**Background**

We run wafer cleaning tools and repair them ourselves. Each tool's transfer robot carries wafers on a flat hand (end effector) bolted to its wrist. We need a replacement hand that our technicians can fit with the existing hardware. The robot does all the moving. Its wrist offers no air, vacuum, power or signal.

**Goals**

- Carry one 300 mm wafer to SEMI M1, 0.775 mm thick, 128 g, touching it only at its edge.
- Accept a wafer presented 1 mm off centre.
- Keep the wafer in place at 0.15 g sideways.
- Carry it level within 0.3 mm from its rearmost to its foremost support, with the wrist level.
- Take the wafer within the robot's 4 mm lift, starting 1 mm clear of it.
- Weigh no more than 300 g.
- Shed no particles, and stand wiping with water and isopropanol.

**Constraints**

- Volume: 200 a year.
- Carrier: 10 mm slot pitch. The hand may sweep 5 mm of height in a slot, counting its empty and loaded positions together. It may be 200 mm wide at most and reach no more than 150 mm ahead of the wafer's centre.
- The stations allow the hand's front end to sink 0.6 mm when loaded.
- Wrist: a 5.5 mm spigot, with the wafer's centre 230 mm ahead of it. Three M3 screws in 4 h6 hollow dowels stand on a 42 mm circle, one directly behind the spigot. The wrist takes an end 50 mm wide up to 20 mm ahead of the spigot, rounded at 25 mm radius about it. Its clamp plate holds the hand up to 21.5 mm ahead of the spigot.
- Stations are re-taught after each exchange.
- Dry cleanroom air at room temperature.

## Design

**What the wafer asks of the hand**

The wafer weighs 0.128 × 9.81 = 1.26 N. Strength in normal work is therefore a small matter. Sag, slot height and clean contact decide the design.

A vacuum hand touches the wafer's back and needs a supply that the wrist lacks. A gripping plunger needs a drive. I let the wafer lie by its own weight on three fixed seats with lips behind them. At 0.15 g the side force is 0.19 N, and friction of 0.2 gives 0.25 N, so the seats should hold it and the lips stand behind them as a stop.

**Where the three supports can stand**

One support in front on the centreline and two at the rear would be stable. But the front lip must stand outside the 150 mm wafer radius, and the hand may reach only 150 mm ahead of the wafer's centre. I turn the triangle round: one pad at the rear on the shank, and two in front on the tips of a fork.

With x measured forward from the spigot, the rim rests at x = 80 mm at the rear. In front it rests at x = 355 mm, 83 mm each side of the centreline. Each tip carries 0.34 N and the rear pad 0.57 N. The tips end 130 mm ahead of the wafer's centre and span 178 mm.

A solid front between the tips would be simpler than a fork. The open area is about 9,200 mm², which in this plate is 9,200 × 2.8 × 0.0039 = 100 g. That would take the hand to about 350 g, over the limit. The tines taper from about 40 mm wide where the root radius begins to 7.5 mm at the tips. The root has a 30 mm radius.

**Stiffness inside a 5 mm slot allowance**

I treat the blade as a 52 mm wide cantilever, 333 mm from the clamp's edge to the tip seats. With alumina at 370 GPa and a thickness of 2.8 mm:

- sag under the wafer: 0.69 N × 333³ / (3 × 370,000 × 95) = 0.24 mm
- sag under its own weight: 2.27 N × 333³ / (8 × 370,000 × 95) = 0.30 mm

That makes 0.54 mm at the seats, against 0.6 mm allowed.

A flat aluminium plate at 70 GPa would need 4.9 mm for the same sag under the wafer. With a 0.9 mm lip alone it stands 5.8 mm high, too much for the slot.

The thickness has a narrow window. At 2.6 mm the sag reaches 0.65 mm. At 3.0 mm the swept height is 3.0 mm of blade, 1.0 of seat, 0.9 of lip and 0.2 of sag under the wafer, or 5.1 mm. At 2.8 mm the same sum is 4.94 mm. The blade is a plain plate, lapped on both faces.

**Keeping the wafer level and its back clean**

The rear seat stands 0.6 mm over the blade at the wafer's rim. The wafer's middle sags by an estimated 0.25 mm, which leaves about 0.35 mm of air.

The tip seats stand 1.0 mm over the blade. The extra 0.4 mm lies midway between the empty sag of 0.30 and the loaded sag of 0.54 mm. A carried wafer is then about 0.1 mm out of level, as the rear seat sinks by about 0.03 mm too.

Each seat is a cone about the wafer's axis and falls toward its centre by 2°, so only the rim touches. With 4° at the tips, a wafer pushed to the end of its sideways play would lie about 0.32 mm out of level, over the 0.3 mm allowed. The lips' feet lie on a 302 mm circle, which leaves 1 mm between a centred wafer and each lip. The lips rise at 70° and end 0.9 mm above the wafer's back. Their tops lie 1.3 mm outside the rim, so a wafer a little over 1 mm off meets a slope and not a flat top.

**Pads that find their own place**

Ceramic seats would be hard against the wafer's edge, so the pads are a polymer, PPSU. No pad carries more than 0.57 N, but wear along the rim is to be tested.

The rear pad, 25 × 9 mm, drops into a pocket 1 mm deep with 0.1 mm of play a side. Each tip pad, 15.5 × 7 mm, lies on a step 1 mm deep, over a key of 8 × 3 × 0.7 mm. The keyway leaves 0.05 mm all round. The key places and aligns the pad and takes knocks off the bond. Low-outgassing epoxy holds all three pads, with 0.05 mm glass beads setting its thickness. Small screws would put holes in the thin tips and add threads that trap particles.

**Meeting the wrist**

Four close fits would hardly go on together. Only the 5.5 mm centre hole is ground to H7 for the spigot. The three dowel holes are drilled at 4.2 mm over 4 mm dowels. That play lets the hand turn 0.1 / 21 rad, or 0.27°, each way, which is 1.1 mm at the wafer's centre. Teaching the stations after the exchange takes this out.

**Making 200 a year**

Firing can move a ceramic's size by about 1%, or 2.7 mm over the 275 mm between the rear and front seats. The lips allow about 2 mm. The blade is therefore sawn and diamond ground from fired alumina, with outline, steps, keys and pocket cut from one zero. This asks for a 4 mm radius at the knees where the wheel turns, 0.1 mm radii at the feet of pocket, risers and keys, and edges broken by 0.3 mm against chips.

The pads are routed from PPSU sheet. Moulds for such small numbers are hard to justify. The sheet's own underside is the bonding face and the zero for the seat heights.

**Assembly and exchange**

1. Check the blade for cracks and flatness, and wash it.
2. Roughen and clean the bonding faces, and meter epoxy on the three sites.
3. Put the rear pad in its pocket, lip toward the wrist, and the tip pads over their keys, lips outward.
4. Cure under light pressure, then try a dummy wafer.

On the tool, the technician undoes three screws, swaps the hand, checks that it lies level and teaches the stations. There are no cables or hoses.

**Check against the brief**

- Edge contact only: to be tested. The gap of about 0.35 mm rests on an estimated wafer sag. At 2° the tip seats leave less air under the wafer than steeper ones would, so the test must cover them too.
- 1 mm off centre: met by geometry, since the lips' tops lie 1.3 mm out. How freely the wafer slides home is to be tested.
- 0.15 g sideways: to be tested. It holds if friction is 0.2 or more.
- Level within 0.3 mm: not yet shown. A centred wafer lies about 0.1 mm out of level, and one 1 mm off centre up to about 0.17 mm. One pushed to the end of its sideways play has its rim 1 mm outward at the rear and 2.6 mm inward at the low tip. Through the seats' slopes that makes 0.1 + (1 + 2.6) × tan 2° = 0.23 mm. Blade flatness of 0.05 mm and the heights of pads and bonds come on top. They must be added up before release, and the blade made flatter if the sum passes 0.3 mm.
- 4 mm lift: met by calculation. Clearance 1.0, lip 0.9, blade sag 0.24 and about 0.25 for the wafer's own sag make about 2.4 mm.
- Mass: met. 65 cm³ × 3.9 g/cm³ plus 1 g of pads is about 254 g, against 300 g.
- 5 mm swept height: to be tested. 4.94 mm leaves less than 0.1 mm, and blade flatness alone may take 0.05. That leaves about 0.01 mm, so the limits for blade thickness and pad height must lie almost wholly below the drawn sizes.
- Width and reach: met, at 178 mm of 200 and 130 mm of 150.
- 0.6 mm sink: to be tested. The calculated 0.54 mm at the seats needs a clamp that truly holds up to the shoulders, at x = 21.5 mm.
- Wrist fit: met by the hole pattern and the 50 mm round end, which widens only from x = 20.5 mm, past the 20 mm asked.
- Particles and wiping: to be tested on the pads and the epoxy.

These weak spots stay open:

- **Brittleness.** Working stress at the clamp's edge is 660 N·mm / 68 mm³, or about 10 MPa, against 350 MPa. But a 40 N knock on a tip gives 40 × 288 / 59, or about 200 MPa, at the rear pad's pocket, before the 0.1 mm radius at its foot raises it. The blade may break. The buyer must tell us the robot's greatest force in a crash; if the notch can't bear it, the pocket needs a larger foot radius or less depth.
- **Rear dowel hole.** Only 1.9 mm of ceramic stands behind it, fixed by the wrist's sizes. Its stress when a knock turns the hand against the dowel has to be worked out.
- **Sideways play.** The tip lips stop a wafer forward more than sideways, so one pushed against the rear lip can shift more than 3 mm sideways. It then lies about 0.23 mm out of level at one tip, which leaves less than 0.1 mm to the limit for all tolerances.
- **Static.** Blade and pads insulate, so charge has no path to earth, and dry air won't drain it. If the buyer's wafers can't bear that, the hand needs dissipative pads and a conductive coat on the blade.
- **Worn pads.** They are bonded, so renewing them is bench work. How often is for the wear test to show.

design.py (build123d, millimetres) builds the pieces and their assembly, and ends with product, the parts list, where each made piece names the folder of its shop programs. Its other words: bodies: what moves as one, the first standing still; joins: how the copies of a body hold; order: each copy with the way it comes from, and how far; show: about six seconds of the product at work; stands: false if it is held, hung or bolted down; mounted: what a wall, door or bench holds; part_of: the larger machine; carries: the load of its use; yearly: how many are made in a year; spec: the ratings, loads, sizes and flows of such a product; tools: tool points with their payload.

FILE: design.py
"""Hand for a wafer transfer robot: one forked blade and three bonded pads, with no moving part.

The wafer lies by its own weight on the pads' sloping seats, touching them with its rim only,
and the pads' lips keep it from sliding off. Reach, turn and lift are the host robot's.
Blade coordinates: origin in the centre hole on the mounting face, x toward the tips, z toward the wafer.
"""
from math import radians, tan

from build123d import *


# Materials
blade_material = "ceramic Al2O3"  # 99.5% or purer, 350 MPa or more in bending, unglazed
pad_material = "PPSU"

# Blade section: a plain plate, lapped on both faces, flat within 0.05 and Ra 0.8 or finer
blade_t = 2.8  # stiff enough to keep the loaded tips' droop under 0.6

# Blade outline
mount_w = 50  # its round end is centred on the centre hole
shoulder_x = 21.5
shank_w = 52
knee_x = 158  # where the shank spreads into the fork
knee_r = 4  # left by the wheel
fork_x = 244  # where the tines' inner edges would meet
root_r = 30
tine_angle = 35.5  # inner edge to centreline
tine_l = 142.5  # along the inner edge, from fork_x
tip_w = 7.5
tip_r = 0.5  # corners of the tips and of their pads
edge_break = 0.3  # against chips and particles

# Wrist face. The host's spigot, hollow dowels, clamp plate and three M3 screws are no part of the hand.
spigot_d = 5.5  # ground H7 (ISO 286) for the spigot, which centres the hand
bolt_d = 4.2  # drilled, a slip fit on the wrist's 4 h6 hollow dowels round the screws, which clock it for teaching
bolt_circle_d = 42
bolt_count = 3
bolt_start = 180  # one hole lies on the centreline, at the rear

# Pad sites
site_depth = 1  # tip steps, and the rear pad's pocket
site_root_r = 0.1  # at the foot of risers, keys and the pocket's walls, against cracks
step_l = 16
bond_line = 0.05  # epoxy under each pad, kept open by glass beads of this size
pad_play = 0.1  # to the risers, and to the walls of the pocket, which locate the rear pad
key_l = 8  # a key stands on each step: it locates and clocks the pad, and takes knocks off the bond
key_w = 3
key_h = 0.7
key_shift = 1  # outward from the pad's middle, which leaves the wheel room at the riser

# Wafer side: a 300 mm wafer to SEMI M1, in a carrier of 10 mm slot pitch
wafer_d = 300
wafer_grams = 128
wafer_x = 230
wafer_play = 2  # on the diameter, at the foot of the lips: a wafer 1 off centre still lands on the seats
rear_seat_rise = 0.6  # over the blade, at the wafer's rim: its sagging middle stays 0.35 clear
tip_seat_rise = 1  # higher by the blade's droop, midway between empty and loaded, so that the wafer lies level
rear_seat_angle = 2  # each seat falls toward the wafer's centre, so only the rim touches
tip_seat_angle = 2  # at 4, a wafer at the end of its sideways play would lie over 0.3 out of level
lip_h = 0.9  # over the back of the wafer, which is 0.775 thick; keeps it to 0.4 g sideways at friction 0.2
lip_angle = 70  # pushes a wafer home from 1.3 off centre, against the drag of the other two seats at friction 0.4
lip_root_r = 0.2  # smaller than the round of the wafer's edge
lip_break = 0.4

# Pads
tip_pad_l = 15.5
tip_pad_w = 7  # flush with the tine's inner edge
rear_pad_l = 25
rear_pad_w = 9
rear_pad_r = 0.8  # to enter its milled pocket
rear_pad_x = 82.5

# Worked out
shoulder_r = (shank_w - mount_w) / 2  # the wheel leaves the shoulders round
site_z = blade_t - site_depth
pad_z = site_z + bond_line
lip_r = (wafer_d + wafer_play) / 2
riser_l = tine_l - step_l
pocket_l = rear_pad_l + 2 * pad_play
pocket_w = rear_pad_w + 2 * pad_play
pocket_r = rear_pad_r + pad_play
LEFT, RIGHT = 1, -1


def on_tine(side, along, across=0, z=0):
    """A place on a tine: along its inner edge from fork_x, and across from that edge outward."""
    return Pos(fork_x, 0, z) * Rot(0, 0, side * tine_angle) * Pos(along, side * across)


def tip_pad_place(side):
    return on_tine(side, riser_l + pad_play + tip_pad_l / 2, tip_pad_w / 2, pad_z)


def key_place(side):
    return on_tine(side, riser_l + pad_play + tip_pad_l / 2 + key_shift, tip_pad_w / 2)


rear_pad_place = Pos(rear_pad_x, 0, pad_z) * Rot(0, 0, 180)


def wafer_centre(pad_place):
    """The wafer's axis in the coordinates of the pad at that place."""
    return (pad_place.inverse() * Pos(wafer_x, 0, pad_z)).position


def seat_height(radius, rise, angle):
    """A seat's height over its pad's underside, at that radius from the wafer's axis."""
    return blade_t + rise - pad_z + (radius - wafer_d / 2) * tan(radians(angle))


def pad_height(rise):
    return blade_t + rise + lip_h - pad_z


def blade_outline():
    """Round mounting end, shoulders, shank and two tapered tines with square tips."""
    shoulder = Vector(shoulder_x, shank_w / 2)
    shoulder_root = Vector(shoulder_x - shoulder_r, mount_w / 2)
    knee = Vector(knee_x, shank_w / 2)
    tip_outer = on_tine(LEFT, tine_l, tip_w).position
    tip_inner = on_tine(LEFT, tine_l).position
    root = Vector(fork_x, 0)
    with BuildSketch() as outline:
        with BuildLine():
            CenterArc((0, 0), mount_w / 2, 90, 90)
            Line((0, mount_w / 2), shoulder_root)
            TangentArc(shoulder_root, shoulder, tangent=(1, 0))
            Polyline(shoulder, knee, tip_outer, tip_inner, root)
            mirror(about=Plane.XZ)
        make_face()
        for corner, radius in ((knee, knee_r), (tip_outer, tip_r), (tip_inner, tip_r), (root, root_r)):
            fillet(outline.vertices().filter_by(lambda v: (Vector(v.X, abs(v.Y)) - corner).length < 0.01), radius)
    return outline.sketch


def step_outlines():
    """What the two steps take off the tips; each riser is square to its tine's inner edge."""
    with BuildSketch() as steps:
        with Locations(*[on_tine(side, riser_l, tip_w / 2) for side in (LEFT, RIGHT)]):
            Rectangle(2 * step_l, 3 * tip_w, align=(Align.MIN, Align.CENTER))
    return steps.sketch


def pocket_outline():
    with BuildSketch() as pocket:
        with Locations((rear_pad_x, 0)):
            RectangleRounded(pocket_l, pocket_w, pocket_r)
    return pocket.sketch


def key_outlines():
    with BuildSketch() as keys:
        with Locations(key_place(LEFT), key_place(RIGHT)):
            SlotOverall(key_l, key_w)
    return keys.sketch


def keyway_outline():
    """In a tip pad's underside, a bond line larger than the key all round."""
    with BuildSketch() as keyway:
        with Locations((key_shift, 0)):
            SlotOverall(key_l + 2 * bond_line, key_w + 2 * bond_line)
    return keyway.sketch


def bolt_places():
    return PolarLocations(bolt_circle_d / 2, bolt_count, bolt_start).locations


def pad_sites():
    """What is ground out for the pads: two steps and a pocket."""
    steps, pocket, keys = step_outlines(), pocket_outline(), key_outlines()
    with BuildPart() as sites:
        extrude(Pos(Z=site_z) * steps, site_depth)
        # Keys on the steps, and the rear pad's pocket
        extrude(Pos(Z=site_z) * keys, key_h, mode=Mode.SUBTRACT)
        chamfer(sites.edges(Select.LAST).group_by(Axis.Z)[-1], edge_break)
        extrude(Pos(Z=site_z) * pocket, site_depth)
        fillet(sites.edges().group_by(Axis.Z)[0], site_root_r)
    return sites.part


def make_blade():
    outline, sites, bolts = blade_outline(), pad_sites(), bolt_places()
    step_rim = Pos(Z=site_z) * outline.wire()
    with BuildPart() as blade:
        extrude(outline, blade_t)
        add(sites, mode=Mode.SUBTRACT)
        # Wrist holes
        with Locations((0, 0, blade_t)):
            Hole(spigot_d / 2)
            with Locations(*bolts):
                Hole(bolt_d / 2)
        # The edges of both sides and of the steps are broken, which also leads spigot, dowels and rear pad in
        levels = blade.faces().sort_by(Axis.Z)
        chamfer(levels[0].edges() + levels[-1].edges(), edge_break)
        chamfer(blade.edges().filter_by(Plane.XY).filter_by(lambda edge: step_rim.distance_to(edge @ 0.5) < 0.01), edge_break)
    return blade.part


def build_pad(length, width, corner_r, place, rise, angle):
    """A pad on z = 0 with its lip toward +x. Seat and lip are cones about the wafer's axis."""
    centre, pad_h = wafer_centre(place), pad_height(rise)
    inner_r, foot_h = lip_r - length, seat_height(lip_r, rise, angle)
    top_r = lip_r + (pad_h - foot_h) / tan(radians(lip_angle))
    with BuildPart() as pad:
        with BuildSketch():
            RectangleRounded(length, width, corner_r)
        extrude(amount=pad_h)
        chamfer(pad.edges().group_by(Axis.Z)[-1], lip_break)
        # Seat and lip
        with BuildSketch(Plane(centre, x_dir=(0, 1, 0), z_dir=(1, 0, 0))) as profile:
            Polygon((inner_r, seat_height(inner_r, rise, angle)), (lip_r, foot_h), (top_r, pad_h), (inner_r, pad_h), align=None)
            fillet(profile.vertices().sort_by_distance((lip_r, foot_h))[0], lip_root_r)
        revolve(axis=Axis(centre, (0, 0, 1)), mode=Mode.SUBTRACT)
    return pad.part


def make_rear_pad():
    return build_pad(rear_pad_l, rear_pad_w, rear_pad_r, rear_pad_place, rear_seat_rise, rear_seat_angle)


def make_left_tip_pad():
    plain, keyway = build_pad(tip_pad_l, tip_pad_w, tip_r, tip_pad_place(LEFT), tip_seat_rise, tip_seat_angle), keyway_outline()
    with BuildPart() as pad:
        add(plain)
        # Keyway
        extrude(keyway, key_h, mode=Mode.SUBTRACT)
    return pad.part


def make_right_tip_pad():
    return mirror(make_left_tip_pad(), about=Plane.XZ)


on_edge = Location((0, 0, blade_outline().bounding_box().max.Y), (-90, 0, 0))
pad_side = [0, 1, 0]

if __name__ == "__main__":
    assembly = Compound(children=[
        on_edge * make_blade(),  # Blade-1
        on_edge * rear_pad_place * make_rear_pad(),  # Rear pad-1
        on_edge * tip_pad_place(LEFT) * make_left_tip_pad(),  # Left tip pad-1
        on_edge * tip_pad_place(RIGHT) * make_right_tip_pad(),  # Right tip pad-1
    ])

pads = ["Rear pad-1", "Left tip pad-1", "Right tip pad-1"]
pad_finish = "#e8d8a4 plastic"

product = {
    "name": "Wafer hand, 300 mm",
    "yearly": 200,
    "part_of": "wafer transfer robot",
    "pieces": {
        "Blade": {"folder": "blade", "material": blade_material, "finish": "#faf6d8 ceramic"},
        "Rear pad": {"folder": "rear_pad", "material": pad_material, "finish": pad_finish},
        "Left tip pad": {"folder": "left_tip_pad", "material": pad_material, "finish": pad_finish},
        "Right tip pad": {"folder": "right_tip_pad", "material": pad_material, "finish": pad_finish},
    },
    "bodies": {"hand": ["Blade-1", *pads]},
    "joins": [[pad, "Blade-1", "glue"] for pad in pads],  # low-outgassing epoxy
    "order": [{"put": ["Blade-1"]}, *[{"put": [pad], "from": pad_side, "travel": 10} for pad in pads]],
    "stands": False,
    "mounted": ["Blade-1"],  # clamped at its round end only, and free from the shoulders on
    "tools": [{"on": "Blade-1", "at": list((on_edge * Pos(wafer_x, 0, blade_t + rear_seat_rise)).position), "payload_kg": wafer_grams / 1000}],
    "carries": [{"on": pads, "newtons": wafer_grams * 9.81 / 1000, "way": [-v for v in pad_side]}],  # the wafer's weight, as at work
    "show": [{"seconds": 6}],
    "spec": {
        "grams": 254,
        "size": [385, round(pad_z + pad_height(tip_seat_rise), 1), 178],
        "mates": [["Blade-1", f"PCD {bolt_circle_d}"]],
    },
}
